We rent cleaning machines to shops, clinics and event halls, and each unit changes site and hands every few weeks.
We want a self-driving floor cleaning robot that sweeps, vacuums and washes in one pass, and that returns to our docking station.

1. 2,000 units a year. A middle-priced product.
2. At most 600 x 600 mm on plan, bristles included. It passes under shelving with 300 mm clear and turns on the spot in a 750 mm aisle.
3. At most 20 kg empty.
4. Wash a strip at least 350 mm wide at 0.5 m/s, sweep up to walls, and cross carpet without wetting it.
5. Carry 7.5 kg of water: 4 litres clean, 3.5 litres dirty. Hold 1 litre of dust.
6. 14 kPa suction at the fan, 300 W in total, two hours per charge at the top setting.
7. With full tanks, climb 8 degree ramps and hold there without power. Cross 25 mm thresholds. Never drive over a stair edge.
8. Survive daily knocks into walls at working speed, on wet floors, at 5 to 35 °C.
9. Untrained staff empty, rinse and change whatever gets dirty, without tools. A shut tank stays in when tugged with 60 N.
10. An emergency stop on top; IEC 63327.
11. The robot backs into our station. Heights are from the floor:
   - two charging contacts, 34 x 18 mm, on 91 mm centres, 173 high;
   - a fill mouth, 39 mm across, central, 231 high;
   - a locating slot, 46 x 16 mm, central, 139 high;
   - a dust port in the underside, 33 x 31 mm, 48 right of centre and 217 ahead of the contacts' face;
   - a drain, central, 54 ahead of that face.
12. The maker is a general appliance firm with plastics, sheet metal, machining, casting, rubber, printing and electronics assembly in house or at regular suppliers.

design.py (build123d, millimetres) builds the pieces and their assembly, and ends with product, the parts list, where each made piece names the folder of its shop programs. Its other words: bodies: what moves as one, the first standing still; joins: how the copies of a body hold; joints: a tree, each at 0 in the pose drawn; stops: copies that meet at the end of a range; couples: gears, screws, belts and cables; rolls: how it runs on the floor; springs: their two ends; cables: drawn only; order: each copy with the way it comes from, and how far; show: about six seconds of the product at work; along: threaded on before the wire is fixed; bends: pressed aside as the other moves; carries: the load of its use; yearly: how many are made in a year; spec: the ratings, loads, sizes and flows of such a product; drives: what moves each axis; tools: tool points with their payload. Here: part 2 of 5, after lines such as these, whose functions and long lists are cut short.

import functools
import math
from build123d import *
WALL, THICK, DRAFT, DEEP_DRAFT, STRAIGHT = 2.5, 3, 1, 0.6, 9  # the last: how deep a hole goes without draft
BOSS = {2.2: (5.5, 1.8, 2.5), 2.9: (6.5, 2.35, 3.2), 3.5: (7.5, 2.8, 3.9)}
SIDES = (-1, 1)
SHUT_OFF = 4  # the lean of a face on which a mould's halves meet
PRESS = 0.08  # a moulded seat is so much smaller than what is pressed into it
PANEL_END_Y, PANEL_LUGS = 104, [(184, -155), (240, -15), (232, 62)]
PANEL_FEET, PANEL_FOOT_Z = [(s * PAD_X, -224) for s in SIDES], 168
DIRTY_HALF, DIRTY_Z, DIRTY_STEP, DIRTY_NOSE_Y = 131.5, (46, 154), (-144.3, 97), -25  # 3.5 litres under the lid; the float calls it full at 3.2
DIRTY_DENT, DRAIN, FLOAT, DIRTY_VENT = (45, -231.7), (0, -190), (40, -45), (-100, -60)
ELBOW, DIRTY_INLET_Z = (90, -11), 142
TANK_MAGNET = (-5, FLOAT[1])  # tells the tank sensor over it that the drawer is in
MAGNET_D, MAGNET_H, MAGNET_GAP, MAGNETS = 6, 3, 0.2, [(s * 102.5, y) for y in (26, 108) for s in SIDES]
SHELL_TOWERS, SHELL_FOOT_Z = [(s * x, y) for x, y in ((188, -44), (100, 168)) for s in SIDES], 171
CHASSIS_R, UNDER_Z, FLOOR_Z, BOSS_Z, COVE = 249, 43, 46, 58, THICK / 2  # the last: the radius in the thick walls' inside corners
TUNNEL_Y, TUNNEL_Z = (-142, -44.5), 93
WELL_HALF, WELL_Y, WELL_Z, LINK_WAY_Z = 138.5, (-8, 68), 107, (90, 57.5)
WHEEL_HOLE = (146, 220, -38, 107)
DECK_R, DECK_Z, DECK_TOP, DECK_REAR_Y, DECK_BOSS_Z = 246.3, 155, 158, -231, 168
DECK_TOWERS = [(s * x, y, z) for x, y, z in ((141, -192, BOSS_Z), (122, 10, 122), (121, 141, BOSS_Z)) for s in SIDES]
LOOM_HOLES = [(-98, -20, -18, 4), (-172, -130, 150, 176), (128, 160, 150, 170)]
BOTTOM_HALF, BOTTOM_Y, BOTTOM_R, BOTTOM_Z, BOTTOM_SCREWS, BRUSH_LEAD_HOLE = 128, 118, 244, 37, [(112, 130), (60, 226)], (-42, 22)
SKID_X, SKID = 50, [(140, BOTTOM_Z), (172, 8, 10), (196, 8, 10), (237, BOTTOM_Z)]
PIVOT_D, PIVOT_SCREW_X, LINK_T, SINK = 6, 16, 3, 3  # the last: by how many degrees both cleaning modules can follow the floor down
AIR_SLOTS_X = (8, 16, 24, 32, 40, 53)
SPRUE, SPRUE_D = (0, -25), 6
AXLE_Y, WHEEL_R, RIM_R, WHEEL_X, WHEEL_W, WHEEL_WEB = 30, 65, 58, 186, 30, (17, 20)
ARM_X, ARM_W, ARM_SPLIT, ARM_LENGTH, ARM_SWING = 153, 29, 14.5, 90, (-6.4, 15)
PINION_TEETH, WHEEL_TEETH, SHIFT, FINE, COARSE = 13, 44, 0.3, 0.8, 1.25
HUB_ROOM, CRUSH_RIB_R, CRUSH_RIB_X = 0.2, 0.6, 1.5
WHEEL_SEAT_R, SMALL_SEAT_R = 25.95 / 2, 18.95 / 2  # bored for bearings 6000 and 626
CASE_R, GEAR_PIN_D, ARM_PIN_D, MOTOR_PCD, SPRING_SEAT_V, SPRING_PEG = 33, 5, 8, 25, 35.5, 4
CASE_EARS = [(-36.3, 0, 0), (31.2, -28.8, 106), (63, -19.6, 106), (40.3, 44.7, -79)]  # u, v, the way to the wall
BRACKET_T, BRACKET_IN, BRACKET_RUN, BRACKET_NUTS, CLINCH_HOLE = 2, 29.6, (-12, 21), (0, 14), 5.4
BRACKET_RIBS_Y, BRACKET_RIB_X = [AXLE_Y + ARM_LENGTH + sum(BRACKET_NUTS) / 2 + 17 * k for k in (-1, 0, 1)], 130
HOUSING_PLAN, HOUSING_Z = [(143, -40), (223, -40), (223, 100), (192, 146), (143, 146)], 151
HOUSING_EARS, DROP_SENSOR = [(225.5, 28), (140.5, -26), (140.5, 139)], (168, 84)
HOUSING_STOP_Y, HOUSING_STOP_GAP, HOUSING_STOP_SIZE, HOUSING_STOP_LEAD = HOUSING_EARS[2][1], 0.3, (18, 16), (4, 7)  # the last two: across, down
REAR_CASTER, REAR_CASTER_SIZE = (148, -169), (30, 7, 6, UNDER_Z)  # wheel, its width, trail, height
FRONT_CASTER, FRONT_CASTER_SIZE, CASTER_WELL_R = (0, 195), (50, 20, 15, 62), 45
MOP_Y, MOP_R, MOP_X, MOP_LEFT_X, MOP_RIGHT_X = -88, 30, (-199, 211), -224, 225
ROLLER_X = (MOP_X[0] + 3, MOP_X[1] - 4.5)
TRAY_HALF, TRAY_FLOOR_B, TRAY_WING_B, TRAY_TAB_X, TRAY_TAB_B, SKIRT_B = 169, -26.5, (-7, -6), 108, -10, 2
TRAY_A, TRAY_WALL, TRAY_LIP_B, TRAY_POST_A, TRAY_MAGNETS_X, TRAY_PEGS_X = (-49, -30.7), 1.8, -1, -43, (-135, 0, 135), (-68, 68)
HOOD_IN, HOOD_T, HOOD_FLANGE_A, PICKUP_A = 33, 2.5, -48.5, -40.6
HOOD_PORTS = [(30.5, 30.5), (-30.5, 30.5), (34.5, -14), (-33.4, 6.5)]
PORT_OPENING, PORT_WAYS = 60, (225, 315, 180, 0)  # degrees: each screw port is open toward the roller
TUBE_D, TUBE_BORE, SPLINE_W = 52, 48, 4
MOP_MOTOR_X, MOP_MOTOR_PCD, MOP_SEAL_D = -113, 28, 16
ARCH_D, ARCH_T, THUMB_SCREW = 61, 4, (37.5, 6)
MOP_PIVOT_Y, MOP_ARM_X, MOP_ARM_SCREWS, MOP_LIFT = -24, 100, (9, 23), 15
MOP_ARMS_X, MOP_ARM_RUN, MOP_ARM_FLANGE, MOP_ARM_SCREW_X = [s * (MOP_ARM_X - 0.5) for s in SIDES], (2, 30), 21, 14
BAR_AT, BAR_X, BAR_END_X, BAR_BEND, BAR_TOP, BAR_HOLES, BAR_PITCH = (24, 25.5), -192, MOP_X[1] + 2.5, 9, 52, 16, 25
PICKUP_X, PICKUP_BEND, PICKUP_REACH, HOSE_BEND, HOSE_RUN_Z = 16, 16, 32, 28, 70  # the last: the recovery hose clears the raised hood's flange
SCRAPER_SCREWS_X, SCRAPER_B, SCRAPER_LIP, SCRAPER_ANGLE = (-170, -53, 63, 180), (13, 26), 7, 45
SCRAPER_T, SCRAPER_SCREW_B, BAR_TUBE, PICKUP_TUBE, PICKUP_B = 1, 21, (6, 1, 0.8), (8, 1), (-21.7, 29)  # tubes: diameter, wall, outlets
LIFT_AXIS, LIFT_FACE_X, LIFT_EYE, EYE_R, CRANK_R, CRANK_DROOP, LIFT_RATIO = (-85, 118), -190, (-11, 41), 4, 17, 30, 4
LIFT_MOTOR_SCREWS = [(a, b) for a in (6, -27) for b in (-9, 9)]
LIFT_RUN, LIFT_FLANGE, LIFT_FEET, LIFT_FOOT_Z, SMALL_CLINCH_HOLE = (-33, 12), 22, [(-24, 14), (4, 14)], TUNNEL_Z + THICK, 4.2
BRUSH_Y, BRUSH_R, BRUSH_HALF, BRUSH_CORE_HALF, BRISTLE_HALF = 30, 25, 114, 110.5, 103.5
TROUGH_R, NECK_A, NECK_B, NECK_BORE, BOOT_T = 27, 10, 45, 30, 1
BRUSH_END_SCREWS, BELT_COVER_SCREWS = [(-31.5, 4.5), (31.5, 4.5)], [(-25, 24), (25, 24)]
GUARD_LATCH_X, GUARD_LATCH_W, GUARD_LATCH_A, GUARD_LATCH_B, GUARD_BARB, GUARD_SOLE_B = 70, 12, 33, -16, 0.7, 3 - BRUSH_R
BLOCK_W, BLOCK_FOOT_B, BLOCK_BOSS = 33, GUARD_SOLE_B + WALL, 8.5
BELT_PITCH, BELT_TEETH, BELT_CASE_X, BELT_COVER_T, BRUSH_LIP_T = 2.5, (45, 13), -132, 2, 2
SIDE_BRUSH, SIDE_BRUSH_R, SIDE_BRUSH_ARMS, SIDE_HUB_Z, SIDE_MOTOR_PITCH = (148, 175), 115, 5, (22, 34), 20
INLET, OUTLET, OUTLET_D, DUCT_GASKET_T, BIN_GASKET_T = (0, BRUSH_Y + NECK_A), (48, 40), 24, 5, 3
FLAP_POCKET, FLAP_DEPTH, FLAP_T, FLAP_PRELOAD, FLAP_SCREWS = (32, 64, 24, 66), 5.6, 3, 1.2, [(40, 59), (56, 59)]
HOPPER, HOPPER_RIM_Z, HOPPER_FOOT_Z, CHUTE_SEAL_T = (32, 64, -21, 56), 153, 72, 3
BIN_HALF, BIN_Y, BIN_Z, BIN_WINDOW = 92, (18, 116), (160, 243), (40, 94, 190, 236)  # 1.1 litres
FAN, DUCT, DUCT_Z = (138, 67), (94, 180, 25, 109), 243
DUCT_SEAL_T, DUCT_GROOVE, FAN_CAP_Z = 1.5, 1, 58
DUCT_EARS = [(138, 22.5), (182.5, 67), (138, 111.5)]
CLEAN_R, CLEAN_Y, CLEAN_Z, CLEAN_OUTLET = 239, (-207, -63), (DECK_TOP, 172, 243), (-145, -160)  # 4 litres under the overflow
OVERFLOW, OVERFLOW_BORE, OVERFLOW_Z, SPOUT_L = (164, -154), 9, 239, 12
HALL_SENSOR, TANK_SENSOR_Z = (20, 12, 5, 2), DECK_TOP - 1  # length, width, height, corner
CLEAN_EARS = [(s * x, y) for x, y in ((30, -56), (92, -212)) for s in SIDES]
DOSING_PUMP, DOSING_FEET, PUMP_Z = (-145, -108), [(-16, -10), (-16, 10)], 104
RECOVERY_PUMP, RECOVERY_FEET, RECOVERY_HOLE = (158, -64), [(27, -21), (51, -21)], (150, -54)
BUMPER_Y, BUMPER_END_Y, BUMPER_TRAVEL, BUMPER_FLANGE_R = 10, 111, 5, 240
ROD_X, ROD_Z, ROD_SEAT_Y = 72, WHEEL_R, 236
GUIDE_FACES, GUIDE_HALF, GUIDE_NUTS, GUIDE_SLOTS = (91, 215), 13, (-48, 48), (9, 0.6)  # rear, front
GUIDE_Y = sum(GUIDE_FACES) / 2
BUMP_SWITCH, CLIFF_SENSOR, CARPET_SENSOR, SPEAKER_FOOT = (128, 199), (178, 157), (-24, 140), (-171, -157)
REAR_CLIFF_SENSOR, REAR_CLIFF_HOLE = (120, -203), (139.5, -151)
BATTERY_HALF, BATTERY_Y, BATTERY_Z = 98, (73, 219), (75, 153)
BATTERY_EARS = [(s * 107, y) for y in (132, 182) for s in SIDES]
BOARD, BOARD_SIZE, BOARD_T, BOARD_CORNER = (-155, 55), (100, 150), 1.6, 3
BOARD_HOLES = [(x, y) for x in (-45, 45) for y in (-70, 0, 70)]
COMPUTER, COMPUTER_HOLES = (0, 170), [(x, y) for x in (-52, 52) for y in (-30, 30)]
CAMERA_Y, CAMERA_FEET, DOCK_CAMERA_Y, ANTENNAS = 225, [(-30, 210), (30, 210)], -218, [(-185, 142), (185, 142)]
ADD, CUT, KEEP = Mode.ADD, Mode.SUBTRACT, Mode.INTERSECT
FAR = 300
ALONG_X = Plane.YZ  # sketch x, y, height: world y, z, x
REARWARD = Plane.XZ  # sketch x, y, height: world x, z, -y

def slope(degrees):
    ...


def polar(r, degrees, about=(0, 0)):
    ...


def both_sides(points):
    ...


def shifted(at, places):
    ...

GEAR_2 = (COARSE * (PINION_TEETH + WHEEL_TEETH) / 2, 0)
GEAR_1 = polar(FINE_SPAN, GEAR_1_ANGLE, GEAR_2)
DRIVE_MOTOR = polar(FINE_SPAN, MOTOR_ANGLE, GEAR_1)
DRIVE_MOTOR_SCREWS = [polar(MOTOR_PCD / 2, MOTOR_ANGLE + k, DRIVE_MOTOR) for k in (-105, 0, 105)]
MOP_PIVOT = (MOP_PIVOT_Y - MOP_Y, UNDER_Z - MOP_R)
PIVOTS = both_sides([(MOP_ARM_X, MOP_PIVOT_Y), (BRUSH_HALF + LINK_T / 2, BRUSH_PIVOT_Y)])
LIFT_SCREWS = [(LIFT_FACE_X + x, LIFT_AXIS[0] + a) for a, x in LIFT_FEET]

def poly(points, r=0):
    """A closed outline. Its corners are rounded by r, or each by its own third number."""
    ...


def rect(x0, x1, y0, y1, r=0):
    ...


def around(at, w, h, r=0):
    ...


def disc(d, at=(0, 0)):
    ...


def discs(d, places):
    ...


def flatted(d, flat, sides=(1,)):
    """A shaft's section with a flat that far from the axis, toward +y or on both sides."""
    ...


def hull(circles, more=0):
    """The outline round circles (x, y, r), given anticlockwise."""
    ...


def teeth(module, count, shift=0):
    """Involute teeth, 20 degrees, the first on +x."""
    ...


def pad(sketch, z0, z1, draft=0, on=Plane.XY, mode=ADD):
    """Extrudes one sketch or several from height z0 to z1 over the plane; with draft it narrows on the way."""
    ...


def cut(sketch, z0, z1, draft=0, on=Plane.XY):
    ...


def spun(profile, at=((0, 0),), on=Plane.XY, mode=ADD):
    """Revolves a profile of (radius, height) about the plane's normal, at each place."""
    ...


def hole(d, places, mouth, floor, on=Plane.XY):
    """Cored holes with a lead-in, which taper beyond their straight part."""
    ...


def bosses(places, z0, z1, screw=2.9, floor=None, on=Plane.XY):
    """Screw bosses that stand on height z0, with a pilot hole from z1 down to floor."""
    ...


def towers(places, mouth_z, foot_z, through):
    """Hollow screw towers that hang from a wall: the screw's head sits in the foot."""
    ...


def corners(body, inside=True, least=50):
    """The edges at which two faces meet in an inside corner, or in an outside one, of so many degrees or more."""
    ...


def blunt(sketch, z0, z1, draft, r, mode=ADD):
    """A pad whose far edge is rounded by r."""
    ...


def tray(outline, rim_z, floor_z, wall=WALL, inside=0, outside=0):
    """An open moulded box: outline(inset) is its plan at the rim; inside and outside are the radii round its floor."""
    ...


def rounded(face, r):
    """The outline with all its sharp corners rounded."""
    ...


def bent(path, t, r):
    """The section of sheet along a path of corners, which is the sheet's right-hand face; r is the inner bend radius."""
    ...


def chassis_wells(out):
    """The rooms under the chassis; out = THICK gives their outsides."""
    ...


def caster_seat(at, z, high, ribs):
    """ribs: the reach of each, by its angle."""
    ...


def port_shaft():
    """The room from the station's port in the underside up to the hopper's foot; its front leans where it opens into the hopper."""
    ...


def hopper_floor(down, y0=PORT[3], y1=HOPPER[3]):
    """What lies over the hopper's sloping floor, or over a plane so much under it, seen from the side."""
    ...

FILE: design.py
def make_chassis():
    """One ribbed PC-ABS moulding with a tunnel for the roller and wells for the brush and the caster. Its edge leans in, as the mould shuts on it at the tunnel's ends."""
    roof, well_top, rim = TUNNEL_Z + THICK, WELL_Z + THICK, CHASSIS_R - 2.6
    r, lean, (x0, x1, y0, y1) = NECK_BORE / 2, (DECK_TOP - WELL_Z) * slope(DEEP_DRAFT), HOPPER
    with BuildPart() as chassis:
        pad(around((0, 0), 3 * FAR, 2 * FAR), UNDER_Z, FLOOR_Z)
        chassis_wells(THICK)
        # the riser, by which the dirt goes up to the bin, and the hopper, by which it goes down to the station's port
        spun([(0, well_top - 1), (r + lean + WALL, well_top - 1), (r + WALL, DECK_TOP), (0, DECK_TOP)], [INLET])
        with BuildPart():
            pad(rect(x0 - 3.3, x1 + 3.3, TUNNEL_Y[1] - 9, y1 + 3.3, COVE + THICK), FLOOR_Z, HOPPER_RIM_Z, DEEP_DRAFT)
            cut(poly([(-FAR, roof), (y0 - 2.8, roof, COVE), (y0 - 2.2, HOPPER_RIM_Z), (-FAR, HOPPER_RIM_Z)]), 0, FAR, on=ALONG_X)
        fillet(corners(chassis), COVE)
        with BuildPart():  # rim
            spun([(rim - 3, FLOOR_Z - 1), (FAR, FLOOR_Z - 1), (FAR, FLOOR_Z + 8), (rim + 0.1, FLOOR_Z + 8), (rim, FLOOR_Z, 1.2), (rim - 3, FLOOR_Z)])
            cut(rect(-DIRTY_HALF - 1, DIRTY_HALF + 1, -FAR, 0), FLOOR_Z + 8, FLOOR_Z - 1, DRAFT)
        pad(disc(2 * CHASSIS_R), UNDER_Z, FAR, SHUT_OFF, mode=KEEP)
        # drawer guides, battery ribs, floor ribs
        pad([rect(s * (DIRTY_HALF - 0.4), s * (DIRTY_HALF + 2), -184, TUNNEL_Y[0] - 1) for s in SIDES], FLOOR_Z, FLOOR_Z + 14, DEEP_DRAFT)
        pad([rect(x - 1.1, x + 1.1, WELL_Y[1] + 1, y) for x, y in both_sides([(90, 150), (45, 134)]) + [(0, FRONT_CASTER[1] - CASTER_WELL_R - 1)]], FLOOR_Z, BATTERY_Z[0], DEEP_DRAFT)
        pad(rect(-45, 45, 119, 121.2), FLOOR_Z, FLOOR_Z + 14, DEEP_DRAFT)
        pad([rect(x - 1.1, x + 1.1, TUNNEL_Y[1] + 1, WELL_Y[0] - 1) for x in (-55, 0)], FLOOR_Z, FLOOR_Z + 30, DEEP_DRAFT)
        with BuildPart():  # cross ribs under each wheel arm's bracket keep the wheel upright; they run out at both ends
            pad([rect(BRACKET_RIB_X, FAR, y - 1.1, y + 1.1) for y in BRACKET_RIBS_Y], UNDER_Z, BOTTOM_Z, DEEP_DRAFT)
            pad(disc(2 * rim) & rect(BRACKET_RIB_X, FAR, 0, FAR), UNDER_Z, BOTTOM_Z, 45, mode=KEEP)
            mirror(about=Plane.YZ)
        pad(disc(SPRUE_D, SPRUE), UNDER_Z, BOTTOM_Z, DRAFT)  # the sprue's stub, cut off level with these ribs
        # a ring and ribs round each caster's nut, and gussets on the battery's posts
        for s in SIDES:
            caster_seat((s * REAR_CASTER[0], REAR_CASTER[1]), FLOOR_Z, 7.5, {90 - s * 90: 32, 90: 25, 90 + s * 90: 15.5, 270: 29})
        caster_seat(FRONT_CASTER, FRONT_CASTER_SIZE[3] + THICK, BATTERY_Z[0] - FRONT_CASTER_SIZE[3] - THICK, {k * 60: CASTER_WELL_R + 1 for k in range(6)})
        pad([rect(x - 1.1, x + 1.1, BATTERY_EARS[0][1], BATTERY_EARS[2][1]) for x, _ in BATTERY_EARS[:2]]
            + [rect(x - math.copysign(12, x), x, y - 1.1, y + 1.1) for x, y in BATTERY_EARS], FLOOR_Z, BATTERY_Z[0] - 7, DEEP_DRAFT)
        for x, y in PIVOTS:  # saddles of the pivot pins
            pad(poly([(y - 6, UNDER_Z + 1), (y + 6, UNDER_Z + 1), (y + 5, UNDER_Z + 5.8, 3), (y - 5, UNDER_Z + 5.8, 3)]), x - 13, x + 13, on=ALONG_X)
        # the rooms inside the wells, the riser and the hopper
        with BuildPart(mode=CUT) as wells:
            chassis_wells(0)
            with BuildPart(mode=CUT):
                pad(rect(x0 - WALL, x1 + WALL, WELL_Y[0] - 2, y1 + WALL), WELL_Z, FLOOR_Z, DEEP_DRAFT)
                pad(hopper_floor(THICK, y1=WELL_Y[1]), 0, FAR, on=ALONG_X, mode=KEEP)
            fillet([edge for edge in corners(wells, False) if abs(edge.center().X - OUTLET[0]) < 20 and edge.center().Z > FLOOR_Z], COVE)
        spun([(0, WELL_Z), (r + lean, WELL_Z), (r, DECK_TOP), (0, DECK_TOP)], [INLET], mode=CUT)
        with BuildPart(mode=CUT) as hopper:
            pad(rect(*HOPPER), HOPPER_RIM_Z, FLOOR_Z, DEEP_DRAFT)
            pad(hopper_floor(0, y0), 0, FAR, on=ALONG_X, mode=KEEP)
            fillet([edge for edge in corners(hopper, False) if edge.center().Z < HOPPER_RIM_Z - 1], COVE)
        add(port_shaft(), mode=CUT)
        spun([(r + lean, WELL_Z), (r + lean + 0.05, WELL_Z - THICK), (r + 1.6, WELL_Z - THICK), (r + 2.4, WELL_Z)], [INLET])  # centres the boot's flange
        for x, y in PIVOTS:
            cut(disc(PIVOT_D, (y, UNDER_Z)), x - 10.3, x + 10.3, on=ALONG_X)
        # screw bosses
        from_below = both_sides(PANEL_LUGS + BOTTOM_SCREWS) + [(x + s * PIVOT_SCREW_X, y) for x, y in PIVOTS for s in SIDES]
        bosses(from_below, FLOOR_Z, UNDER_Z + STRAIGHT, floor=UNDER_Z)
        bosses([t for t in DECK_TOWERS if t[2] == BOSS_Z], FLOOR_Z, BOSS_Z, 3.5)
        bosses([t for t in DECK_TOWERS if t[2] != BOSS_Z], well_top, DECK_TOWERS[2][2], 3.5)
        bosses(BATTERY_EARS, FLOOR_Z, BATTERY_Z[0], 3.5, floor=FLOOR_Z)
        bosses([SPEAKER_FOOT] + both_sides([(BUMP_SWITCH[0], BUMP_SWITCH[1] - 12), (CLIFF_SENSOR[0] - 12, CLIFF_SENSOR[1])]), FLOOR_Z, BOSS_Z)
        bosses(shifted(DOSING_PUMP, DOSING_FEET) + shifted(RECOVERY_PUMP, RECOVERY_FEET), roof, PUMP_Z)
        # openings
        x0, x1, y0, y1 = WHEEL_HOLE
        cut([poly([(s * x0, y0), (s * x1, y0), (s * x1, y1 - 8), (s * (x1 - 8), y1), (s * x0, y1)], 1) for s in SIDES]
            + discs(4.5, both_sides([(ARM_X + ARM_W / 2, AXLE_Y + ARM_LENGTH + v) for v in BRACKET_NUTS] + [(ROD_X, GUIDE_Y + v) for v in GUIDE_NUTS]))
            + discs(BOSS[2.9][2], both_sides(HOUSING_EARS))
            + discs(3.4, both_sides([(SIDE_BRUSH[0] + s * SIDE_MOTOR_PITCH / 2, SIDE_BRUSH[1]) for s in SIDES]))
            + discs(12.2, both_sides([SIDE_BRUSH])) + discs(8.3, both_sides([REAR_CASTER])) + [disc(16.1, CARPET_SENSOR), disc(18, DRAIN), disc(12.1, OVERFLOW)]
            + [around(at, 8.2, 8.2, 1) for at in both_sides([CLIFF_SENSOR])] + discs(9, both_sides([REAR_CLIFF_HOLE]))
            + [around((s * x, 96), 4, 36, 1.9) for s in SIDES for x in AIR_SLOTS_X], UNDER_Z, FLOOR_Z)  # the last are the air outlets
        cut(disc(14, BRUSH_LEAD_HOLE), WELL_Z, well_top)  # the plug passes it
        cut(disc(8.3, FRONT_CASTER), FRONT_CASTER_SIZE[3], FRONT_CASTER_SIZE[3] + THICK)
        cut([poly([(-216, -110), (MOP_X[0] + 3, -110), (MOP_X[0] + 3, -70), (BAR_X + 5, -70), (BAR_X + 5, -47), (-216, -47)], 2), rect(RECOVERY_PUMP[0] - 8, RECOVERY_PUMP[0] + 8, -136, -108, 7)]
            + discs(3.4, LIFT_SCREWS), TUNNEL_Z, roof)
    return chassis.part


def make_deck():
    """Carries the clean tank, the bin, the fan and the boards."""
    x0, x1, (y0, y1) = -BIN_HALF, BIN_HALF, BIN_Y
    with BuildPart() as deck:
        pad(disc(2 * DECK_R) & rect(-FAR, FAR, DECK_REAR_Y, FAR), DECK_Z, DECK_TOP)
        with BuildPart():  # rim
            spun([(DECK_R - 2.4, DECK_TOP), (DECK_R, DECK_TOP), (DECK_R - 0.2, DECK_TOP + 8), (DECK_R - 2.2, DECK_TOP + 8)])
            cut(rect(-90, 90, -FAR, 0), DECK_TOP + 8, DECK_TOP, DRAFT)
        with BuildPart():  # the bin's fence
            pad(rect(x0 - 1.3, x1 + 1.3, y0 - 1.3, y1 + 1.3, 9), DECK_TOP, DECK_TOP + 10, DRAFT)
            cut(rect(x0 + 0.9, x1 - 0.9, y0 + 0.9, y1 - 0.9, 7), DECK_TOP + 10, DECK_TOP, DRAFT)
            cut(rect(0, FAR, y0 + 4, y1 - 4), DECK_TOP + 10, DECK_TOP, DRAFT)
        pad([rect(x - 1, x + 1, 82, y1 - 6) for x in (-60, 0, 60)] + [rect(x - 1, x + 1, y0 + 6, 50) for x in (-60, 76)], DECK_TOP, BIN_Z[0])  # the bin stands on them, clear of its gate's scar
        pad([rect(x0 - 9, x0 + 0.9, y - 1.6, y + 1.6) for y in BIN_WINDOW[:2]], DECK_TOP, DECK_TOP + 52, DEEP_DRAFT)  # they take the duct gasket's push
        cut(duct_seal_outline(0.2), DECK_TOP, DECK_TOP - DUCT_GROOVE)
        cut(around(TANK_MAGNET, HALL_SENSOR[0] + 0.8, HALL_SENSOR[1] + 0.8, HALL_SENSOR[3]), DECK_TOP, TANK_SENSOR_Z, 10)  # locates the tank sensor
        with BuildPart():  # gussets with a lead-in, on which the wheel housings lean
            face = HOUSING_PLAN[0][0] + (DECK_Z - FLOOR_Z) * slope(DEEP_DRAFT) - HOUSING_STOP_GAP
            root, tip, (across, down) = face - HOUSING_STOP_SIZE[0], DECK_Z - HOUSING_STOP_SIZE[1], HOUSING_STOP_LEAD
            pad(rect(root, face, HOUSING_STOP_Y - 1.1, HOUSING_STOP_Y + 1.1), DECK_Z, tip, DEEP_DRAFT)
            pad(poly([(root, DECK_Z), (face - across - WALL, tip), (face - across, tip), (face, tip + down), (face, DECK_Z)]), 0, -FAR, on=REARWARD, mode=KEEP)
            mirror(about=Plane.YZ)
        for foot_z in sorted({z for _, _, z in DECK_TOWERS}):
            towers([t for t in DECK_TOWERS if t[2] == foot_z], DECK_TOP, foot_z, BOSS[3.5][2])
        bosses(SHELL_TOWERS, DECK_TOP, SHELL_FOOT_Z, 3.5)
        bosses(CLEAN_EARS, DECK_TOP, CLEAN_Z[1] - THICK, 3.5, floor=DECK_TOP - 1)
        bosses(PANEL_FEET + CAMERA_FEET + [(0, DOCK_CAMERA_Y)] + shifted(BOARD, BOARD_HOLES) + shifted(COMPUTER, COMPUTER_HOLES), DECK_TOP, DECK_BOSS_Z)
        stop = disc(2 * BUMPER_FLANGE_R, (0, BUMPER_Y - BUMPER_TRAVEL)) - disc(2 * (BUMPER_FLANGE_R - THICK), (0, BUMPER_Y - BUMPER_TRAVEL))
        pad(stop & rect(-60, 60, 0, FAR), DECK_Z, DECK_Z - 5, DEEP_DRAFT)  # the bumper's upper stop
        cut([disc(NECK_BORE + 2 * WALL + 0.6, INLET), rect(*FLAP_POCKET[:3], HOPPER[3], 1), disc(54, FAN), disc(14, CLEAN_OUTLET), disc(16, OVERFLOW), disc(16.2, ELBOW), disc(14, RECOVERY_HOLE)]
            + discs(BOSS[2.9][2], DUCT_EARS) + discs(6.15, ANTENNAS) + [rect(*way, 6) for way in LOOM_HOLES], DECK_Z, DECK_TOP)
    return deck.part


def chute_seal_outline():
    x0, x1, y0, y1 = HOPPER
    return (rect(x0 - 3, x1 + 3, y0 - 3, y1 + 3, 2) - rect(*HOPPER, 1)).face()


def make_chute_seal():
    """Foam between the hopper's rim and the deck, squeezed from 3 to 2."""
    with BuildPart() as seal:
        pad(chute_seal_outline(), 0, CHUTE_SEAL_T)
    return seal.part


def bottom_plan(inset):
    return rounded((disc(2 * (BOTTOM_R - inset)) & rect(inset - BOTTOM_HALF, BOTTOM_HALF - inset, BOTTOM_Y + inset, FAR)).face(), 10 - inset)


def make_bottom_cover():
    """Guards the nose's underside, with windows for the caster and the carpet sensor."""
    screws, inside = both_sides(BOTTOM_SCREWS), BOTTOM_Z + 2.2
    with BuildPart() as cover:
        tray(bottom_plan, UNDER_Z, BOTTOM_Z, 2.2, inside=1.1)
        spun([(0, inside - 1), (6.3, inside - 1), (6.3, inside), (5.25, inside, 1), (5.18, UNDER_Z), (0, UNDER_Z)], screws)
        pad([rect(s * x - 0.8, s * x + 0.8, BOTTOM_Y + 1, y) for x, y in ((100, 185), (SKID_X, SKID[-1][0])) for s in SIDES], inside, UNDER_Z, DRAFT)
        with BuildPart():
            flank = [(1.3, 0), (1.7, BOTTOM_Z, 1.1), (4, BOTTOM_Z), (4, inside)]
            skid = poly([(-x, *more) for x, *more in reversed(flank)] + flank)
            pad([Pos(s * SKID_X, 0) * skid for s in SIDES], 0, -FAR, on=REARWARD)
            pad(poly(SKID), -FAR, FAR, on=ALONG_X, mode=KEEP)
        cut(discs(6.6, screws), BOTTOM_Z, UNDER_Z - WALL, DRAFT)
        cut([disc(2 * CASTER_WELL_R - 2, FRONT_CASTER), disc(20, CARPET_SENSOR)], BOTTOM_Z, inside)
        cut(discs(BOSS[2.9][2], screws), BOTTOM_Z, UNDER_Z)
    return cover.part


def make_pivot_cap():
    """Clamps a pivot pin into its saddle; the link's eye hangs in the slot."""
    screws = [(s * PIVOT_SCREW_X, 0) for s in SIDES]
    with BuildPart() as cap:
        pad(poly([(-21, -5), (-6, -14), (6, -14), (21, -5), (21, 5), (6, 14), (-6, 14), (-21, 5)], 3), 0, -THICK)
        pad(poly([(-5.6, -1), (-5, -5.5, 3), (5, -5.5, 3), (5.6, -1)]), -12.5, 12.5, on=ALONG_X)
        cut(disc(PIVOT_D), -10.3, 10.3, on=ALONG_X)
        cut([around((0, 0), LINK_T + 0.6, 17)] + discs(BOSS[2.9][2], screws), 0, -6)
    return cap.part


# ======== Drive modules

def case_plan(inset):
    arm = hull([(0, 0, CASE_R), (ARM_LENGTH, 0, 8), (*DRIVE_MOTOR, 21)], -inset)
    return [arm, rect(inset - 14, 14 - inset, 10, SPRING_SEAT_V - inset, 3 - 0.6 * inset)]


def case_half(floor, lip):
    """A half of the swinging gear case, open at the split, with its half of the pivot tube and of the spring's cross-shaped peg."""
    way = math.copysign(1, floor - ARM_SPLIT)
    pad(case_plan(0), ARM_SPLIT, floor, DEEP_DRAFT)
    pad([hull([(u, v, 3.3), (*polar(4, toward, (u, v)), 2.4)]) for u, v, toward in CASE_EARS], ARM_SPLIT, ARM_SPLIT + way * lip, DEEP_DRAFT)
    for half, reach in ((8.9, 1.4), (1.2, 8.9)):
        pad(rect(-half, half, SPRING_SEAT_V - 1, SPRING_SEAT_V + SPRING_PEG), ARM_SPLIT, ARM_SPLIT + way * reach, DEEP_DRAFT)
    for room in case_plan(WALL):
        blunt(room, ARM_SPLIT, floor - way * THICK, DEEP_DRAFT, WALL / 2, CUT)
    pad(disc(13, (ARM_LENGTH, 0)), floor - way * THICK, ARM_SPLIT, DEEP_DRAFT)
    cut(disc(ARM_PIN_D + 0.15, (ARM_LENGTH, 0)), ARM_SPLIT, floor)
    cut(disc(ARM_PIN_D + 0.6, (ARM_LENGTH, 0)), ARM_SPLIT, floor - way * 7, DEEP_DRAFT)


def gear_case():
    with BuildPart() as case:
        case_half(0, 9)
        cut(discs(BOSS[2.9][1], CASE_EARS), 0, ARM_SPLIT)
        spun([(10.5, THICK - 1), (18, THICK - 1), (18, THICK), (15.6, THICK, WALL / 2), (15.4, 12), (13.5, 12), (WHEEL_SEAT_R, 11.5), (WHEEL_SEAT_R, 4), (10.5, 4)])  # seat of a 6000 bearing
        pad(disc(9, GEAR_1), THICK, 3.5)
        pad(disc(8, GEAR_2), THICK, 9.8, DEEP_DRAFT)
        hole(GEAR_PIN_D + 0.05, [GEAR_1], 3.5, 1)
        hole(GEAR_PIN_D + 0.05, [GEAR_2], 9.8, 3.4)
        cut([disc(16.1, DRIVE_MOTOR)] + discs(3.4, DRIVE_MOTOR_SCREWS), 0, THICK)
    return case.part


def gear_cover():
    inner = ARM_W - THICK
    with BuildPart() as cover:
        case_half(ARM_W, THICK)
        cut(discs(BOSS[2.9][2], CASE_EARS), ARM_SPLIT, ARM_W)
        spun([(0, ARM_W - 1), (18, ARM_W - 1), (18, ARM_W), (15.7, ARM_W, WALL / 2), (15.5, 36.5), (12.2, 36.5, WALL / 2), (12, 41), (0, 41)])
        spun([(0, inner), (13.5, inner), (WHEEL_SEAT_R, inner + 0.5), (WHEEL_SEAT_R, 34), (8.5, 34), (8.5, 36), (9.5, 36), (9.5, 40.5), (10, 41), (0, 41)], mode=CUT)  # 6000 bearing, 10 x 19 x 5 seal
        pad(disc(9, GEAR_1), inner, 16.3, DEEP_DRAFT)
        pad(disc(9, GEAR_2), inner, 24.3)
        spun([(2.4, 10), (4, 10), (4.2, inner + 1), (2.2, inner + 1)], [DRIVE_MOTOR])  # keeps the pinion on its shaft
        hole(GEAR_PIN_D + 0.05, [GEAR_1], 16.3, 16.3 + STRAIGHT)
        hole(GEAR_PIN_D + 0.05, [GEAR_2], 24.3, ARM_W - 1.3)
    return cover.part


def mirrored(part, plane):
    with BuildPart() as other:
        add(part)
        mirror(about=plane, mode=Mode.REPLACE)
    return other.part


def make_right_gear_case():
    return gear_case()


def make_left_gear_case():
    return mirrored(gear_case(), Plane.XZ)


def make_right_gear_cover():
    return gear_cover()


def make_left_gear_cover():
    return mirrored(gear_cover(), Plane.XZ)


def dish(r0, r1, face, floor):
    """Cores a wheel out between hub and rim."""
    spun([(r0, face), (r0 + 0.15, floor), (r1 - 0.15, floor), (r1, face)], mode=CUT)


def make_motor_pinion():
    with BuildPart() as gear:
        pad(teeth(FINE, PINION_TEETH, SHIFT), 0, 6)
        cut(flatted(4 - PRESS / 2, 1.49), 0, 6)
    return gear.part


def make_first_gear():
    with BuildPart() as gear:
        pad(teeth(FINE, WHEEL_TEETH, -SHIFT), 0, 5)
        dish(5, 14, 0, 2.5)
        pad(teeth(FINE, PINION_TEETH, SHIFT), 5, 12.3)
        cut(disc(GEAR_PIN_D + 0.1), 0, 12.3)
    return gear.part


def make_second_gear():
    with BuildPart() as gear:
        pad(teeth(FINE, WHEEL_TEETH, -SHIFT), 0, 6)
        dish(5.2, 14, 0, 3.2)
        pad(teeth(COARSE, PINION_TEETH, SHIFT), 6, 14)
        cut(disc(GEAR_PIN_D + 0.1), 0, 14)
    return gear.part


def make_output_gear():
    with BuildPart() as gear:
        pad(teeth(COARSE, WHEEL_TEETH, -SHIFT), 0, 8)
        dish(9, 22.5, 0, 2.5)
        dish(9, 22.5, 8, 5.5)
        pad(disc(17.6), 0, -4)
        cut(flatted(11.94, 5.07, SIDES), -4, 8)
    return gear.part


# Turned pieces: (diameter, length) of each step from the first end; flats as (from the axis, from, to)
WHEEL_SHAFT, WHEEL_SHAFT_FLATS, WHEEL_SHAFT_TAP = [(10, 8), (12, 12.5), (14, 1.5), (10, 16), (8, 17)], [(5.1, 8, 20.5), (3.2, 38, 55)], 10
WHEEL_SHAFT_END = sum(length for _, length in WHEEL_SHAFT)
ARM_PIN = [(11, 2), (7.95, 33.9), (6, 0.75), (7.95, 1.85)]
BUMPER_ROD = [(ARM_PIN_D, STRAIGHT), (ARM_PIN_D, ROD_SEAT_Y - GUIDE_FACES[0]), (6, 0.75), (ARM_PIN_D, 2)]  # bright bar h9
IDLE_STUB = [(8.06, STRAIGHT), (10, 3.5), (5.97, 6)]
DRIVE_STUB, DRIVE_STUB_FLATS = [(7.95, 9.5), (10, 3.5), (6.01, 17)], [(3, 0, 9), (2.4, 22, 30)]  # the journal is 6 m6, for a 626 bearing with C3 play
END_CHAMFER = 0.5


def shaft_profile(steps):
    """(radius, z) along a stepped shaft, with a lead-in at each end."""
    points, z = [], 0
    for d, length in steps:
        points += [(d / 2, z), (d / 2, z + length)]
        z += length
    (first, _), (last, _) = points[0], points[-1]
    return [(first - END_CHAMFER, 0), (first, END_CHAMFER), *points[1:-1], (last, z - END_CHAMFER), (last - END_CHAMFER, z)]


def shaft(steps, flats=(), tapped=0, sides=(1,)):
    profile = shaft_profile(steps)
    end = profile[-1][1]
    with BuildPart() as part:
        spun([(0, 0), *profile, (0, end)])
        for flat, z0, z1 in flats:
            cut([rect(-10, 10, s * flat, s * 10) for s in sides], z0, z1)
        if tapped:  # M4
            spun([(0, end), (2, end), (2, end - tapped), (1.65, end - tapped), (1.65, end - tapped - 3), (0, end - tapped - 4)], mode=CUT)
    return part.part


def make_wheel_shaft():
    return shaft(WHEEL_SHAFT, WHEEL_SHAFT_FLATS, WHEEL_SHAFT_TAP, SIDES)


def make_arm_pin():
    return shaft(ARM_PIN)


def make_bumper_rod():
    return shaft([(ARM_PIN_D, BUMPER_ROD[0][1] + BUMPER_ROD[1][1]), *BUMPER_ROD[2:]])


def make_idle_stub():
    return shaft(IDLE_STUB)


def make_drive_stub():
    return shaft(DRIVE_STUB, DRIVE_STUB_FLATS, sides=SIDES)


def make_wheel_hub():
    """Its origin lies on the wheel's inner face. The shaft's flats have room in its bore, and crush ribs take up the play."""
    web, hub, flat = WHEEL_WEB, (9, 26), WHEEL_SHAFT_FLATS[1][0]
    with BuildPart() as wheel:
        spun([(0, hub[0]), (7, hub[0]), (7.1, web[0], COVE), (RIM_R - 2.8, web[0], COVE), (RIM_R - 2.5, 0), (RIM_R - 0.2, 0), (RIM_R, web[0]), (RIM_R - 0.15, WHEEL_W),
              (RIM_R - 2.6, WHEEL_W), (RIM_R - 2.8, web[1], COVE), (7.1, web[1], COVE), (7, hub[1]), (0, hub[1])])
        pad([Rot(0, 0, k * 36) * rect(6, RIM_R - 1.5, -0.9, 0.9) for k in range(10)], web[1], hub[1] - 0.5, DEEP_DRAFT)  # spokes
        cut(flatted(8.05, flat + HUB_ROOM / 2, SIDES), *hub)
        ribs = both_sides([(CRUSH_RIB_X, s * (flat + CRUSH_RIB_R - PRESS / 2)) for s in SIDES])
        spun([(0, hub[0] + 1), (CRUSH_RIB_R / 2, hub[0] + 1), (CRUSH_RIB_R, hub[0] + 4), (CRUSH_RIB_R, hub[1]), (0, hub[1])], ribs)
    return wheel.part

def make_tyre():
    """TPU, moulded over the hub, with two staggered rows of blocks."""
    blocks, middle = 24, WHEEL_WEB[0]
    with BuildPart() as tyre:
        spun([(RIM_R - 0.2, 0), (WHEEL_R - 2, 0), (WHEEL_R - 0.15, 2), (WHEEL_R, WHEEL_W / 2 - 1), (WHEEL_R, WHEEL_W / 2 + 1), (WHEEL_R - 0.15, WHEEL_W - 2), (WHEEL_R - 2, WHEEL_W),
              (RIM_R - 0.15, WHEEL_W), (RIM_R, middle)])
        for turn, z0, z1 in ((0.25, 0, WHEEL_W / 2 - 1.5), (0.75, WHEEL_W, WHEEL_W / 2 + 1.5)):
            cut([Rot(0, 0, (k + turn) * 360 / blocks) * rect(WHEEL_R - 2.5, WHEEL_R + 2, -2.2, 2.2) for k in range(blocks)], z0, z1, DRAFT)
    return tyre.part


def bracket_cheek():
    """A cheek of the wheel arm's bracket; its eye lies over the origin."""
    y0, y1 = BRACKET_RUN
    top, bend = WHEEL_R - FLOOR_Z, 2 * BRACKET_T
    return (poly([(y0, 0), (y1, 0), (y1, bend + 8, 2), (4, top + 8, 6), (-8, top + 8, 6), (y0, bend + 8, 2)]) - disc(ARM_PIN_D + 0.2, (0, top))).face()


def guide_cheek(slot):
    """A cheek of the bumper's guide; its eye is drawn out sideways by slot."""
    eye, top = ROD_Z - FLOOR_Z, ROD_Z - FLOOR_Z + 8
    return (poly([(-GUIDE_HALF, 0), (GUIDE_HALF, 0), (GUIDE_HALF, top, 4), (-GUIDE_HALF, top, 4)]) - hull([(s * slot / 2, eye, ARM_PIN_D / 2 + 0.1) for s in SIDES])).face()


def u_bracket(half, cheeks, nuts):
    """Sheet folded up at x = -half and at x = half."""
    with BuildPart() as bracket:
        for s, cheek in zip(SIDES, cheeks):
            pad(cheek, 0, s * half, on=ALONG_X)
        pad(bent([(-half, 40), (-half, 0), (half, 0), (half, 40)], BRACKET_T, BRACKET_T), -FAR, FAR, on=Plane.XZ, mode=KEEP)
        cut(discs(CLINCH_HOLE, nuts), 0, BRACKET_T)  # clinch nuts M4
    return bracket.part


# half width over the cheeks, the cheeks, the nuts
ARM_BRACKET = (BRACKET_IN / 2 + BRACKET_T, [bracket_cheek()] * 2, [(0, v) for v in BRACKET_NUTS])
GUIDE = (GUIDE_FACES[1] - GUIDE_Y, [guide_cheek(slot) for slot in GUIDE_SLOTS], [(v, 0) for v in GUIDE_NUTS])


def make_u_bracket():
    """Carries a wheel arm's pin."""
    return u_bracket(*ARM_BRACKET)


def make_bumper_guide():
    """Its cheeks stand 122 apart, so a knock on the bumper's top edge, 89 over the rods, slides them at any friction under 0.68.
    The rear slots let the bumper yaw by 2 degrees, so that a knock on one side can't jam them either."""
    return u_bracket(*GUIDE)


def housing_notch():
    """(y, z): the way for the motor and for the drop sensor's lead; the mould shuts on its leaning sides."""
    slot, top = DROP_SENSOR[1], HOUSING_Z - WALL - 1.5
    return poly([(68, FLOOR_Z), (134.5, FLOOR_Z), (129, 122, 14), (slot + 5, 122), (slot + 3, top, 2), (slot - 3, top, 2), (slot - 5, 122), (73, 114)])


def wheel_housing():
    """Keeps the floor's dirt out of the body, and takes the wheel spring."""
    plan, seat = poly(HOUSING_PLAN, 6), (ARM_X + ARM_SPLIT, AXLE_Y)
    with BuildSketch() as room:
        offset(plan, -WALL)
    roof = HOUSING_Z - WALL
    with BuildPart() as housing:
        blunt(plan, FLOOR_Z, HOUSING_Z, DEEP_DRAFT, WALL)
        pad(discs(BOSS[2.9][0] + 0.4, HOUSING_EARS), FLOOR_Z, FLOOR_Z + 10, DEEP_DRAFT)
        blunt(room.sketch, FLOOR_Z, roof, DEEP_DRAFT, WALL / 2, CUT)
        cut(discs(BOSS[2.9][1], HOUSING_EARS), FLOOR_Z, FLOOR_Z + 10)
        cut(housing_notch(), HOUSING_PLAN[0][0] - 1, HOUSING_PLAN[0][0] + 5, on=ALONG_X)
        spun([(6, roof + 1), (8.9, roof + 1), (8.7, roof - 7), (6, roof - 7)], [seat])
    return housing.part


def make_right_wheel_housing():
    return wheel_housing()


def make_left_wheel_housing():
    return mirrored(wheel_housing(), Plane.YZ)


# ======== Mop module; its pieces lie about the roller's axis, with z across the robot

def make_mop_hood():
    """Aluminium profile over the roller, with four open screw ports and a flange for the tray. Its ends are faced: they set the roller's axis."""
    with BuildPart() as hood:
        pad(hood_section(), *MOP_X)
        top, rear = Plane((0, 0, 0), x_dir=(0, 0, 1), z_dir=(0, 1, 0)), Plane((0, 0, 0), x_dir=(0, 0, 1), z_dir=(-1, 0, 0))
        for a, x, b, d in hood_holes_from_above():
            cut(disc(d, (x, a)), b, b - HOOD_T - 0.01, on=top)
        cut(discs(BOSS[2.9][2], [(x, SCRAPER_SCREW_B) for x in SCRAPER_SCREWS_X]), HOOD_IN - 1, HOOD_IN + HOOD_T, on=rear)
    return hood.part


def hood_holes_from_above():
    """(a, x, b of the face, diameter)"""
    top, flange = HOOD_IN + HOOD_T, SKIRT_B + HOOD_T
    return ([(a, x, top, BOSS[2.9][1]) for x in mop_arm_screws_x() for a in MOP_ARM_SCREWS] + [(BAR_AT[0], BAR_X, top, 6.1)]
            + [(TRAY_POST_A, x, flange, MAGNET_D + 0.1) for x in TRAY_MAGNETS_X] + [(TRAY_POST_A, x, flange, 3.8) for x in TRAY_PEGS_X] + [(PICKUP_A, PICKUP_X, flange, 8.1)])


def mop_arm_screws_x():
    return [x + MOP_ARM_SCREW_X for x in MOP_ARMS_X]


def hood_section():
    i, o, front = HOOD_IN, HOOD_IN + HOOD_T, HOOD_PORTS[2][1]
    with BuildSketch() as section:
        add(poly([(o, front), (o, o, 5), (-o, o, 5), (-o, SKIRT_B + HOOD_T), (HOOD_FLANGE_A, SKIRT_B + HOOD_T), (HOOD_FLANGE_A, SKIRT_B), (-i, SKIRT_B), (-i, i, HOOD_T), (i, i, HOOD_T), (i, front)]))
        add(discs(6.2, HOOD_PORTS))
        add(discs(BOSS[2.9][1], HOOD_PORTS), mode=CUT)
        add([poly([at, *(polar(4, way + s * PORT_OPENING / 2, at) for s in SIDES)]) for at, way in zip(HOOD_PORTS, PORT_WAYS)], mode=CUT)
    return section.sketch.face()


def mop_plate_top():
    """Both end plates' outline over the hood, from the front to the rear."""
    o = HOOD_IN + HOOD_T
    return [(o, o, 5), (-o, o, 5), (-o, 13, 2), (-39, 10, 2), (-39, -3, 2)]


def make_mop_drive_end():
    """Left end plate, die-cast, with the lift's eye on top. The motor lies in thermal paste in its sleeve, which reaches into the roller
    and leads the motor's 13 W to the hood: 3 K/W, so 40 K over the room."""
    face, back, tip, (a, b) = MOP_X[0], MOP_X[0] - THICK, MOP_MOTOR_X + THICK, LIFT_EYE
    with BuildPart() as end:
        pad(poly([(-18, -24, 5), (26, -24, 5), (39.5, -18, 3), (39.5, -9, 3), (HOOD_IN + HOOD_T, -4, 3), *mop_plate_top(), (-24, -8, 3)]), face, back)
        pad(hull([(a, b, EYE_R), (a, b - 12, 8)]), face, back)
        spun([(0, back), (23, back), (23, face), (21.4, face, 1), (20.5, tip), (10.6, tip, 0.6), (10.4, tip + 4), (0, tip + 4)])
        spun([(0, back), (19.75, back), (18.15, MOP_MOTOR_X, 0.6), (6.05, MOP_MOTOR_X), (6.05, tip), (MOP_SEAL_D / 2, tip), (MOP_SEAL_D / 2, tip + 4), (0, tip + 4)], mode=CUT)  # 8 x 16 x 4 seal
        cut(discs(3.4, [polar(MOP_MOTOR_PCD / 2, k * 90) for k in range(4)]), MOP_MOTOR_X, tip)
        cut(discs(BOSS[2.9][2], HOOD_PORTS) + [disc(3, LIFT_EYE)], face, back)
    return end.part


def end_cover_outline(inset):
    return rect(inset - 21, 23 - inset, inset - 23, 25 - inset, 7 - inset)


def lead_notch():
    """(a, x): the way for the motor's lead out of the end cover."""
    rim = MOP_X[0] - THICK
    return poly([(-12.7, rim), (-3.3, rim), (-4.3, rim - 14, 3.5), (-11.7, rim - 14, 3.5)])


def make_mop_end_cover():
    """The thick left end: it closes the motor's sleeve and holds its lead."""
    rim = MOP_X[0] - THICK
    ears = [HOOD_PORTS[0], HOOD_PORTS[2]]
    with BuildPart() as cover:
        pad([hull([(*at, 4.5), (14, at[1] / 2, 8)]) for at in ears], rim, rim - WALL)
        tray(end_cover_outline, rim, MOP_LEFT_X, 2, inside=1)
        cut(discs(BOSS[2.9][2], ears), rim, rim - WALL)
        cut(lead_notch(), -20, -26, on=Plane.XZ)
    return cover.part


def make_mop_idle_end():
    """Right end plate: an arch through which the roller slides, with the water bar's socket and a brass insert for the thumb screw."""
    face, back, (a, b) = MOP_X[1], MOP_X[1] + ARCH_T, THUMB_SCREW
    outline = poly([(0, 0), (31, -22, 2), (39.5, -18, 3), (a + 4.5, b - 6, 3), (a + 4.5, b + 4, 3), (HOOD_IN + HOOD_T, b + 10, 3), *mop_plate_top()])
    with BuildPart() as end:
        pad(outline, face, back, DEEP_DRAFT)
        spun([(0, face), (ARCH_D / 2, face), (ARCH_D / 2 + 0.05, back - 0.5), (ARCH_D / 2 + 0.5, back), (0, back)], mode=CUT)
        cut(disc(6.05, BAR_AT), face, BAR_END_X)
        cut(discs(BOSS[2.9][2], HOOD_PORTS) + [disc(4, THUMB_SCREW)], face, back)
    return end.part


def make_roller_cap():
    """Plugs the arch and carries the roller's 626 bearing. One thumb screw holds it."""
    face, back = MOP_X[1], MOP_X[1] + ARCH_T
    with BuildPart() as cap:
        pad(disc(ARCH_D - 0.2) & rect(-FAR, FAR, -25, FAR), back, back - WALL, DRAFT)
        pad(hull([(0, 8, 27), (*THUMB_SCREW, 4.5)]), back, back + 2)
        pad(rect(-20, 20, -24.5, 22, 7), back, MOP_RIGHT_X, DRAFT)
        spun([(0, MOP_RIGHT_X - 1), (6, MOP_RIGHT_X - 1), (5.5, MOP_RIGHT_X + 4, 2), (0, MOP_RIGHT_X + 4)])
        cut(rect(-17.5, 17.5, -22, 19.5, 4.5), face, MOP_RIGHT_X - WALL, DRAFT)
        spun([(7, MOP_RIGHT_X - 1), (7, face + 7), (SMALL_SEAT_R, face + 7), (SMALL_SEAT_R, face + 1.5), (10, face + 1), (11.8, face + 1), (12, MOP_RIGHT_X - 1)])
        cut(disc(7), MOP_RIGHT_X - WALL, MOP_RIGHT_X + 2, DRAFT)
        cut(disc(3.2, THUMB_SCREW), back, back + 2)
    return cap.part


def splines(grow):
    return [Rot(0, 0, k * 90) * rect(TUBE_BORE / 2 - 2 - grow, TUBE_BORE, -SPLINE_W / 2 - grow, SPLINE_W / 2 + grow) for k in range(4)]


def tube_section():
    return (disc(TUBE_D) - (disc(TUBE_BORE) - splines(0))).face()


def make_roller_tube():
    """Extruded ABS with four splines inside."""
    with BuildPart() as tube:
        pad(tube_section(), *ROLLER_X)
    return tube.part


def splined_cup(d, depth):
    """A cup that fits the roller's tube, from its floor at z = 0 down."""
    pad(disc(d), 0, -depth, DEEP_DRAFT)
    cut(disc(TUBE_BORE - 7), -depth, -WALL, DEEP_DRAFT)
    cut(splines(0.1), -depth, 0, DEEP_DRAFT)


def make_drive_cup():
    """The roller's hub: keyed in the tube and set in epoxy, it slides onto the two flats of the motor's shaft."""
    with BuildPart() as cup:
        splined_cup(TUBE_BORE - 0.06, 10)
        for s in SIDES:
            pad(disc(13.5), 0, s * 6, DEEP_DRAFT)
        cut(flatted(8.1, 3.05, SIDES), -6, 6)
        spun([(0, -6), (4.8, -6), (2.8, -4), (0, -4)], mode=CUT)  # finds the shaft
    return cup.part


def make_roller_plug():
    """Closes the roller's right end and holds its stub."""
    with BuildPart() as plug:
        splined_cup(TUBE_BORE - 0.06, 12)
        pad(disc(TUBE_D), 0, 2)
        cut(disc(TUBE_BORE - 12) - disc(14), 2, 0.5)
        pad(disc(13.5), -1, -4, DEEP_DRAFT)
        hole(8, [(0, 0)], 2, -4)
    return plug.part


def tray_body(inset):
    """The tray's outside, less inset: a sump in the middle, and a shallow gutter to each end of the roller."""
    (rear, front), (inner, outer), floor = TRAY_A, TRAY_WING_B, TRAY_FLOOR_B + inset
    with BuildPart() as body:
        pad(rect(MOP_X[0] + 0.5 + inset, MOP_X[1] - 0.5 - inset, rear + inset, front - inset, 4 - inset), SKIRT_B, floor, DRAFT)
        for s, end in zip(SIDES, MOP_X):
            wall = TRAY_HALF - inset
            cut(poly([(s * (wall - 0.4), floor - 1), (end, floor - 1), (end, outer + inset), (s * wall, inner + inset, TRAY_WALL / 2 + inset)]), 0, FAR, on=REARWARD)
        cut(poly([(front - 4 - inset / 2, floor), (front, floor), (front, floor + 4 + inset / 2)]), -FAR, FAR, on=ALONG_X)  # rides over joints in the floor
    return body.part


def tray_lip():
    """(a, b) round what is cut from the tray's front to leave its lip."""
    front, high = TRAY_A[1], SKIRT_B + 1
    return [(front - 4 - (high + 2 - TRAY_LIP_B) * slope(SHUT_OFF), high), (front - 4, TRAY_LIP_B - 2), (front + 1, TRAY_LIP_B + 0.5), (front + 4, high)]


def make_mop_tray():
    """Catches what the scraper squeezes out along the whole roller. Three pairs of magnets hold it under the hood with 20 N,
    and with the roller raised it is pulled off by its tabs to be rinsed. It lies upright: y is a, z is b."""
    rear, floor, inside = TRAY_A[0], TRAY_FLOOR_B, TRAY_POST_A + 4.7
    magnets, pegs = ([(x, TRAY_POST_A) for x in places] for places in (TRAY_MAGNETS_X, TRAY_PEGS_X))
    with BuildPart() as pan:
        add(tray_body(0))
        with BuildPart(mode=CUT) as room:
            add(tray_body(TRAY_WALL))
            cut([rect(x - 4.7, x + 4.7, rear, inside, 1) for x, _ in magnets + pegs], floor + 1, SKIRT_B, DEEP_DRAFT)  # posts for the magnets and the pegs
            fillet([edge for edge in corners(room, False, 30) if edge.center().Z < SKIRT_B - 1], TRAY_WALL / 2)
        cut(poly(tray_lip()), -FAR, FAR, on=ALONG_X)
        pad([around((s * TRAY_TAB_X, rear - 0.5), 6, 3, 1) for s in SIDES], SKIRT_B, TRAY_TAB_B, DRAFT)
        # the posts are cored from below
        cut(discs(6, magnets), floor, SKIRT_B - MAGNET_H - TRAY_WALL, DEEP_DRAFT)
        cut(discs(6, pegs), floor, SKIRT_B - TRAY_WALL, DEEP_DRAFT)
        cut(discs(MAGNET_D + 0.15, magnets), SKIRT_B, SKIRT_B - MAGNET_H)
        spun([(0, SKIRT_B), (1.6, SKIRT_B), (1.55, SKIRT_B + HOOD_T), (0.8, SKIRT_B + 4), (0, SKIRT_B + 4)], pegs)
    return pan.part


def scraper_path():
    top, knee = SCRAPER_B[1], SCRAPER_B[0]
    return [(-HOOD_IN, top), (-HOOD_IN, knee), polar(SCRAPER_LIP + 1, SCRAPER_ANGLE - 90, (-HOOD_IN, knee))]


def make_scraper():
    """Stainless strip as long as the roller; its lip presses 1.7 into the rising pile."""
    with BuildPart() as strip:
        pad(bent(scraper_path(), SCRAPER_T, SCRAPER_T), *ROLLER_X)
        cut(discs(BOSS[2.9][1], [(SCRAPER_SCREW_B, x) for x in SCRAPER_SCREWS_X]), -HOOD_IN, SCRAPER_T - HOOD_IN, on=Plane.YZ)
    return strip.part


def bar_holes_x():
    return [sum(MOP_X) / 2 + (k - (BAR_HOLES - 1) / 2) * BAR_PITCH for k in range(BAR_HOLES)]


def make_water_bar():
    """Stainless tube with a row of outlets over the roller."""
    (a, b), (d, wall, outlet) = BAR_AT, BAR_TUBE
    with BuildPart() as bar:
        with BuildLine() as path:
            FilletPolyline((a, BAR_TOP, BAR_X), (a, b, BAR_X), (a, b, BAR_END_X), radius=BAR_BEND)
        sweep(Plane((a, BAR_TOP, BAR_X), z_dir=(0, -1, 0)) * (disc(d) - disc(d - 2 * wall)).face(), path.line)
        cut(discs(outlet, [(a, x) for x in bar_holes_x()]), -b, -b + 4, on=Plane.XZ)
    return bar.part


def make_pickup_tube():
    """Stainless tube that dips into the tray. Its top is bent along the hood, so that the lift swings its hose and doesn't fold it."""
    (d, wall), (low, high) = PICKUP_TUBE, PICKUP_B
    with BuildPart() as tube:
        with BuildLine() as path:
            FilletPolyline((0, 0, low), (0, 0, high), (PICKUP_REACH, 0, high), radius=PICKUP_BEND)
        sweep(Plane.XY.offset(low) * (disc(d) - disc(d - 2 * wall)).face(), path.line)
    return tube.part


def mop_arm_web():
    """The link's upright leg, from the bend on the hood's top down to the pivot."""
    (a, b), (a0, a1), low = MOP_PIVOT, MOP_ARM_RUN, HOOD_IN + HOOD_T + 2 * BRACKET_T
    return (poly([(a0, low), (a1, low), (a1, low + 1.5, 1), (a1 + 6, low + 1.5, 2), (a - 18, b + 9, 4), (a - 7, b + 3, 3), (a - 7, b - 7, 5.5), (a + 7, b - 7, 6.5), (a + 7, b + 6, 6),
                  (a1 + 10, low + 12, 8), (a0, low + 7, 2)]) - disc(PIVOT_D + 0.2, MOP_PIVOT)).face()


def make_mop_arm():
    top, half = HOOD_IN + HOOD_T, BRACKET_T / 2
    with BuildPart() as arm:
        pad(bent([(top, MOP_ARM_FLANGE), (top, -half), (top + 2 * BRACKET_T + 0.5, -half)], BRACKET_T, BRACKET_T), *MOP_ARM_RUN, on=Plane.YZ)
        pad(mop_arm_web(), -half, half)
        cut(discs(BOSS[2.9][2], [(a, MOP_ARM_SCREW_X) for a in MOP_ARM_SCREWS]), -top, -top - BRACKET_T, on=Plane.XZ)
    return arm.part


def make_lift_crank():
    """Raises the mop by a cord. Turned down, it leaves the cord slack and the roller to the floor. A screw holds its cap on the shaft's end."""
    with BuildPart() as crank:
        pad(hull([(0, 0, 6.5), (CRANK_R, 0, EYE_R)]), 0, 4, DRAFT)
        pad(disc(11), 4, 10, DRAFT)
        cut(flatted(6.04, 2.52), 0, 8)
        cut([disc(3.2), disc(3, (CRANK_R, 0))], 0, 10)
    return crank.part


def lift_web():
    """The bracket's upright leg, about the gearmotor's shaft."""
    low = LIFT_FOOT_Z - LIFT_AXIS[1] + 2 * BRACKET_T
    return (poly([(LIFT_RUN[0], low), (LIFT_RUN[1], low), (LIFT_RUN[1], 15, 3), (LIFT_RUN[0], 15, 3)]) - [disc(9)] - discs(3.4, LIFT_MOTOR_SCREWS)).face()


def make_lift_bracket():
    low = LIFT_FOOT_Z - LIFT_AXIS[1]
    with BuildPart() as bracket:
        pad(bent([(low, LIFT_FLANGE), (low, -BRACKET_T), (low + 2 * BRACKET_T + 0.5, -BRACKET_T)], BRACKET_T, BRACKET_T), *LIFT_RUN, on=Plane.YZ)
        pad(lift_web(), -BRACKET_T, 0)
        cut(discs(SMALL_CLINCH_HOLE, LIFT_FEET), -low, -low - BRACKET_T, on=Plane.XZ)  # clinch nuts M3
    return bracket.part


# ======== Main brush module, about the brush's axis

def guard_latches():
    """(x, side) of the guard's four latches."""
    return [(x * GUARD_LATCH_X, s) for x in SIDES for s in SIDES]


def flanged(r, b):
    """(a, b): a trough's outside, with a flange from its middle to b on each side and a radius at the flange's root."""
    with BuildSketch() as section:
        Circle(r)
        add(rect(-36, 36, 0, b))
        fillet([corner for corner in section.vertices() if abs(corner.Y - b) < 0.01 and abs(corner.X) < r], WALL / 2)
    return section.sketch.face()


def make_brush_housing():
    """The trough over the brush, with the suction neck, a flange and two screw bosses at each end, and slots for the guard's latches."""
    half, r = BRUSH_HALF, NECK_BORE / 2
    with BuildPart() as housing:
        pad(disc(2 * (TROUGH_R + WALL)), -half, half, on=ALONG_X)
        pad([rect(s * (half - THICK), s * (half + 4), -32, 32) for s in SIDES], 0, 31, DEEP_DRAFT)
        spun([(0, 0), (r + WALL + 0.5, 0), (r + WALL, NECK_B - 3), (r + WALL - 1.2, NECK_B), (0, NECK_B)], [(0, NECK_A)])
        pad(rect(-half, half, -40, 40), 0, FAR, mode=KEEP)
        fillet(corners(housing), WALL / 2)
        pad(flanged(TROUGH_R + WALL, WALL) & rect(-40, 40, 0, 2 * WALL), -half, half, on=ALONG_X)
        with BuildPart():
            pad([poly([(a - 3.3, 0), (a + 3.3, 0), (a + 3.1, b + 3.2, 3), (a - 3.1, b + 3.2, 3)]) for a, b in BRUSH_END_SCREWS], -half, half, on=ALONG_X)
            cut(rect(11 - half, half - 11, -40, 40), 10, 0, DRAFT)
        cut(disc(2 * TROUGH_R), -half, half, on=ALONG_X)
        spun([(0, 0), (r + 0.5, 0), (r, NECK_B), (0, NECK_B)], [(0, NECK_A)], mode=CUT)
        cut([rect(x - GUARD_LATCH_W / 2 - 0.3, x + GUARD_LATCH_W / 2 + 0.3, s * (GUARD_LATCH_A - 3), s * (GUARD_LATCH_A + 0.05)) for x, s in guard_latches()], 0, 2 * WALL)
        for s in SIDES:
            hole(BOSS[2.9][1], BRUSH_END_SCREWS, s * half, s * (half - 8), ALONG_X)
    return housing.part


def guard_latch_section(s):
    """(a, b): a foot, an arm of 1.5 that bends inward, and a barb over the housing's flange."""
    a, low, catch = GUARD_LATCH_A, GUARD_LATCH_B, WALL + 0.05
    return poly([(s * u, v) for u, v in ((TROUGH_R + 1, low), (a - 0.2, low), (a, catch), (a + GUARD_BARB, catch), (a - 0.5, catch + 4), (a - 1.5, catch + 4), (a - 1.75, low + 2), (TROUGH_R + 1, low + 2))])


def guard_notch(more=0):
    """(a, b): the way for the brush's shaft in each end of the guard."""
    return poly([(-6.5 - more, 0), (-6 - more, -6.5 - more, 5), (6 + more, -6.5 - more, 5), (6.5 + more, 0)])


def make_brush_guard():
    """Closes the trough from below, leaves the suction slot, and keeps the bearing block in its fork. Pinched at its latches, 7 N each, it comes off."""
    half, sole, wide = BRUSH_HALF - 0.3, GUARD_SOLE_B, GUARD_LATCH_W / 2
    behind_block = BRUSH_HALF + BLOCK_BOSS + 0.3
    with BuildPart() as guard:
        for r, inset, mode in ((TROUGH_R + 2.3, 0, ADD), (TROUGH_R, WALL, CUT)):
            with BuildPart(mode=mode) as body:
                pad(flanged(r, -WALL) if mode == ADD else disc(2 * r), -FAR, FAR, on=ALONG_X)
                pad(rect(inset - half, half - inset, -40, 40), 0, sole, DEEP_DRAFT, mode=KEEP)
                if mode == ADD:
                    cut([rect(x - wide - 1.5, x + wide + 1.5, s * (r - 1), s * 40) for x, s in guard_latches()], 0, -2 * WALL)
                else:
                    fillet(body.edges().filter_by(GeomType.ELLIPSE), WALL / 2)
                pad([around((s * GUARD_LATCH_X, 0), GUARD_LATCH_W + 5 - 2 * inset, 2 * r + 0.2) for s in SIDES], 0, GUARD_LATCH_B + inset, DEEP_DRAFT)  # bays for the latches
        for x, s in guard_latches():
            with BuildPart():
                pad(guard_latch_section(s), x - wide, x + wide, on=ALONG_X)
                pad(around((x, 0), GUARD_LATCH_W, 80), 7, GUARD_LATCH_B, DEEP_DRAFT, mode=KEEP)
        pad(rect(half - 2, behind_block + 2, -8, 8, 1), BLOCK_FOOT_B, sole, DRAFT)
        pad(rect(behind_block, behind_block + 2, -7, 7), BLOCK_FOOT_B, -6, DRAFT)
        cut(guard_notch(), -BRUSH_HALF, BRUSH_HALF, on=ALONG_X)
    return guard.part


def lip_outline():
    return around((0, 0), 2 * BRUSH_CORE_HALF, 4.5, 1)


def make_brush_lip():
    """Rubber strip behind the suction slot."""
    with BuildPart() as lip:
        pad(lip_outline(), 0, BRUSH_LIP_T)
    return lip.part
